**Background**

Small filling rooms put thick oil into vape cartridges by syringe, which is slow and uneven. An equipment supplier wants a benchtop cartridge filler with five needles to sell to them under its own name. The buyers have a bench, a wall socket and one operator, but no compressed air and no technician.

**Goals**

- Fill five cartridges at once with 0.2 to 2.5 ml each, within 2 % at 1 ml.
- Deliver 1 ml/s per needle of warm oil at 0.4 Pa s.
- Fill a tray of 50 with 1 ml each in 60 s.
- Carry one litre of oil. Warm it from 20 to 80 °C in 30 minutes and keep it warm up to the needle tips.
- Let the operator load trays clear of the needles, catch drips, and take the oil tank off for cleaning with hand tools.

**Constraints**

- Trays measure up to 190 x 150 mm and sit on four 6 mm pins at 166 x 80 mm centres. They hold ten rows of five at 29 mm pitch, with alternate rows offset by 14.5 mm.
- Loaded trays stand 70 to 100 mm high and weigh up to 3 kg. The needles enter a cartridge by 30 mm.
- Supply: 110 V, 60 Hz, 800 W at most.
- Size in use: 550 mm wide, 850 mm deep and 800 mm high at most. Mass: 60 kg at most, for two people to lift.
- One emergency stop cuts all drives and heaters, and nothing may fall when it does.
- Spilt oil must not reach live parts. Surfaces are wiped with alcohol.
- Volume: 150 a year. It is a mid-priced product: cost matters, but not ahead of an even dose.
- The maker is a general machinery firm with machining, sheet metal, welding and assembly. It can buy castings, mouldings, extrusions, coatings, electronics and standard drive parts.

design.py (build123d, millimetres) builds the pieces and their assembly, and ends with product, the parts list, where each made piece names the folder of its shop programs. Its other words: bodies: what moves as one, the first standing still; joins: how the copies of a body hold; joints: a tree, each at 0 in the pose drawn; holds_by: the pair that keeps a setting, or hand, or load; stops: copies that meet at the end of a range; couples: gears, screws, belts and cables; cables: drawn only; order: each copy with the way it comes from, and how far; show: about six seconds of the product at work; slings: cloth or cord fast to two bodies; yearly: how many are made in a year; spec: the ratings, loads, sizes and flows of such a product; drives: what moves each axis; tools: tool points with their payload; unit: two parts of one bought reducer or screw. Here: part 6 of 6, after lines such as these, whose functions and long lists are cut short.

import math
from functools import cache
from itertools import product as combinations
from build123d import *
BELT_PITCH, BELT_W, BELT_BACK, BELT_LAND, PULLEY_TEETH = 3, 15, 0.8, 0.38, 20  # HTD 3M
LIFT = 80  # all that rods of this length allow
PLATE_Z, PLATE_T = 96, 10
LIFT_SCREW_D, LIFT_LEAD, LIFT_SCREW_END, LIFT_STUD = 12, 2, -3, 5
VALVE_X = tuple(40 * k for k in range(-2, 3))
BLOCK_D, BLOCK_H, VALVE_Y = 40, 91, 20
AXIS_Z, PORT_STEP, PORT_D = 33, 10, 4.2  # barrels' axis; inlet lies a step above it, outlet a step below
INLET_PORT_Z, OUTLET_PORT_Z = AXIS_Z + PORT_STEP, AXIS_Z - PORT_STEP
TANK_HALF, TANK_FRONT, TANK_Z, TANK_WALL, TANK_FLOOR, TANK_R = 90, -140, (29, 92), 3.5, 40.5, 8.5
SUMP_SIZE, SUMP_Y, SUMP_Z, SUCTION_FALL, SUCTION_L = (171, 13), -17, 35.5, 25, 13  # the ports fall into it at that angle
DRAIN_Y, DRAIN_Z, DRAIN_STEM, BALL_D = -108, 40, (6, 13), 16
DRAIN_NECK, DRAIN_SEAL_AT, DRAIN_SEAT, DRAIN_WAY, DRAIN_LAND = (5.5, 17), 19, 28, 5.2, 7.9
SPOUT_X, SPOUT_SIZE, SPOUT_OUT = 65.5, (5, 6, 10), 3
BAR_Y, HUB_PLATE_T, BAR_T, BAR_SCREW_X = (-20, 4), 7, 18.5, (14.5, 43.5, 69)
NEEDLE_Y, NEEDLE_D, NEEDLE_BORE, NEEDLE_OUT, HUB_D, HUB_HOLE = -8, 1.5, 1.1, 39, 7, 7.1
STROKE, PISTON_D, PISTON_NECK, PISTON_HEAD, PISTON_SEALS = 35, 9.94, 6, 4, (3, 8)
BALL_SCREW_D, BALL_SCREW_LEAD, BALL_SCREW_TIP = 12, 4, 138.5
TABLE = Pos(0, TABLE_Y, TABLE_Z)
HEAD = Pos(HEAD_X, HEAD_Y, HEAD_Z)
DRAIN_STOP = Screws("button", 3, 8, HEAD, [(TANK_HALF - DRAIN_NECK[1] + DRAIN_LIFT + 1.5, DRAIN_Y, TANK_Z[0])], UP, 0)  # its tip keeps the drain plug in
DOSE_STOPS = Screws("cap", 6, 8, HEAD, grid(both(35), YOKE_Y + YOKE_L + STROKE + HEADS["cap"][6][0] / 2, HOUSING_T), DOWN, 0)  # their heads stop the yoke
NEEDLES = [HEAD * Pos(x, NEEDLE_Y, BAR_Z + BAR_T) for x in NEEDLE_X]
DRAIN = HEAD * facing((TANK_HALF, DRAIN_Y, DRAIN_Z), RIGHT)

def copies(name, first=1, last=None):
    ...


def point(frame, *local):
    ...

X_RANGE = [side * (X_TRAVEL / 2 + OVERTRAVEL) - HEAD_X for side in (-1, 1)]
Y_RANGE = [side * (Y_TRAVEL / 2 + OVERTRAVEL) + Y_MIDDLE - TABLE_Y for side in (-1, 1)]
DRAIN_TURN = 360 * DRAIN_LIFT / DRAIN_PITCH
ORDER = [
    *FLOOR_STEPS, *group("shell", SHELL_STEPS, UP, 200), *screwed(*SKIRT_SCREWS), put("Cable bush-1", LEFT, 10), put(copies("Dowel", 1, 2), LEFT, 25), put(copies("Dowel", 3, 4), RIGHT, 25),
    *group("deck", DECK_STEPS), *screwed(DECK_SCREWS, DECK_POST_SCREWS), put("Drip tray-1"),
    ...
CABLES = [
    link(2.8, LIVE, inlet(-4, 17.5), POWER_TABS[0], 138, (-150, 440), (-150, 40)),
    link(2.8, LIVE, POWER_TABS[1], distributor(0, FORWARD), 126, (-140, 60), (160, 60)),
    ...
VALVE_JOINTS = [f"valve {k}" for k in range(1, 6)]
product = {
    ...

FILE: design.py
    "stops": [
        {"joint": "x", "at": X_RANGE[0], "between": ["Bumper-1", "Stop sleeve-1"]}, {"joint": "x", "at": X_RANGE[1], "between": ["Bumper-2", "Stop sleeve-2"]},
        {"joint": "y", "at": Y_RANGE[1], "between": ["Bumper-3", "Stop sleeve-3"]}, {"joint": "y", "at": Y_RANGE[0], "between": ["Bumper-4", "Stop sleeve-4"]},
        {"joint": "z", "at": 0, "between": ["Fixture plate-1", "Bumper-5"]}, {"joint": "z", "at": LIFT, "between": ["Snap ring-1", "Lift bush-2"]},
        {"joint": "dose", "at": 0, "between": ["Comb-1", "Barrel block-1"]}, {"joint": "dose", "at": STROKE, "between": ["Yoke-1", DOSE_STOPS.names[0]]},
        {"joint": "drain", "at": 0, "between": ["Drain washer-1", "Tank-1"]}, {"joint": "drain", "at": DRAIN_TURN, "between": ["Drain plug-1", DRAIN_STOP.names[0]]},
        *({"joint": name, "at": end, "between": [f"Actuator rod-{k}", f"Actuator can-{k}"]} for k, name in enumerate(VALVE_JOINTS, 1) for end in (0, PORT_STEP)),
    ],
    "couples": [
        {"follows": "x pulley", "drive": "x", "between": ["Pulley-1", "Belt clamp plate-1"], "belt": "X belt-1", "ratio": -360 / (PULLEY_TEETH * BELT_PITCH)},
        {"follows": "y pulley", "drive": "y", "between": ["Pulley-2", "Belt clamp plate-2"], "belt": "Y belt-1", "ratio": 360 / (PULLEY_TEETH * BELT_PITCH)},
        {"follows": "x idler", "drive": "x pulley", "between": ["Idler wheel-1", "Pulley-1"], "belt": "X belt-1"},
        {"follows": "y idler", "drive": "y pulley", "between": ["Idler wheel-2", "Pulley-2"], "belt": "Y belt-1"},
        {"follows": "lift rotor", "drive": "z", "ratio": -360 / LIFT_LEAD, "between": ["Lift motor rotor-1", "Lift screw-1"], "unit": True},
        {"follows": "dose screw", "drive": "dose", "ratio": -360 / BALL_SCREW_LEAD, "between": ["Ball screw-1", "Ball nut-1"], "unit": True},
    ],
    "drives": [  # peak: near standstill; rated: at working speed
        {"joint": "x", "by": ["Stepper case-1", "Stepper shaft-1"], "rated": 58, "peak": 115, "speed": 400},
        {"joint": "y", "by": ["Stepper case-2", "Stepper shaft-2"], "rated": 58, "peak": 115, "speed": 400},
        {"joint": "z", "by": ["Lift motor case-1", "Lift motor rotor-1"], "rated": 345, "peak": 690, "speed": 40},  # 345 N up to 13 mm/s, 115 N at full speed
        {"joint": "dose", "by": ["Stepper case-3", "Stepper shaft-3"], "rated": 780, "peak": 1270, "speed": 30},
        *({"joint": name, "by": [f"Actuator can-{k}", f"Actuator rod-{k}"], "rated": 35, "peak": 80, "speed": 12.5} for k, name in enumerate(VALVE_JOINTS, 1)),
        {"joint": "fan", "by": ["Fan frame-1", "Fan rotor-1"], "rated": 0.003, "peak": 0.005, "speed": 21000},
    ],
    "tools": [
        {"on": "Fixture plate-1", "at": point(TABLE, 0, 0, PLATE_Z + PLATE_T), "payload_kg": 3},
        {"on": "Needle-3", "at": point(NEEDLES[2], 0, 0, -BAR_T - NEEDLE_OUT), "payload_kg": 1},  # the oil, which lies in the tank
    ],
    "slings": [["Cable chain-1", "frame", "table"]],
    "cables": CABLES,
    "order": ORDER,
    "show": [
        {"move": dict.fromkeys(VALVE_JOINTS, PORT_STEP) | {"y": -110}, "seconds": 0.8},
        {"move": {"dose": 19, "x": 99, "y": 20}, "seconds": 1.2},
        {"move": dict.fromkeys(VALVE_JOINTS, 0) | {"z": 75}, "seconds": 2},
        {"move": {"dose": 9.5, "z": 50}, "seconds": 0.8},
        {"move": {"x": 113.5, "y": 60}, "seconds": 0.4},
        {"move": {"z": 75}, "seconds": 0.7},
        {"move": {"dose": 0, "z": 50}, "seconds": 0.8},
        {"move": {"z": 0, "x": 195, "y": -130}, "seconds": 1.4},
    ],
    "spec": {
        "grams": 50000, "size": [None, 740, None], "volts": 110, "watts": 800,
        "hot": dict.fromkeys([*copies("Heater", 1, 2), "Tank heater-1", "Needle heater-1"], 150),
        "flows": [
            *({"of": "oil", "bar": 0.1, "in": point(HEAD, x, -6, INLET_PORT_Z - 6 * math.tan(math.radians(SUCTION_FALL))), "out": point(HEAD, x, BLOCK_D - 3, AXIS_Z), "open": {valve: PORT_STEP}, "shut": {valve: 0}, "bore": 1.5}
              for valve, x in zip(VALVE_JOINTS, VALVE_X)),
            *({"of": "oil", "bar": 20, "in": point(HEAD, x, BLOCK_D - 3, AXIS_Z), "out": point(needle, 0, 0, 2 - BAR_T - NEEDLE_OUT), "open": {valve: 0}, "shut": {valve: PORT_STEP}, "bore": 1}
              for valve, x, needle in zip(VALVE_JOINTS, VALVE_X, NEEDLES)),
            {"of": "oil", "bar": 0.1, "in": point(DRAIN, 0, 0, -DRAIN_SEAT - 6), "out": point(HEAD, SPOUT_X, DRAIN_Y, TANK_Z[0]), "open": {"drain": DRAIN_TURN}, "shut": {"drain": 0}, "bore": 1.5},
        ],
    },
}
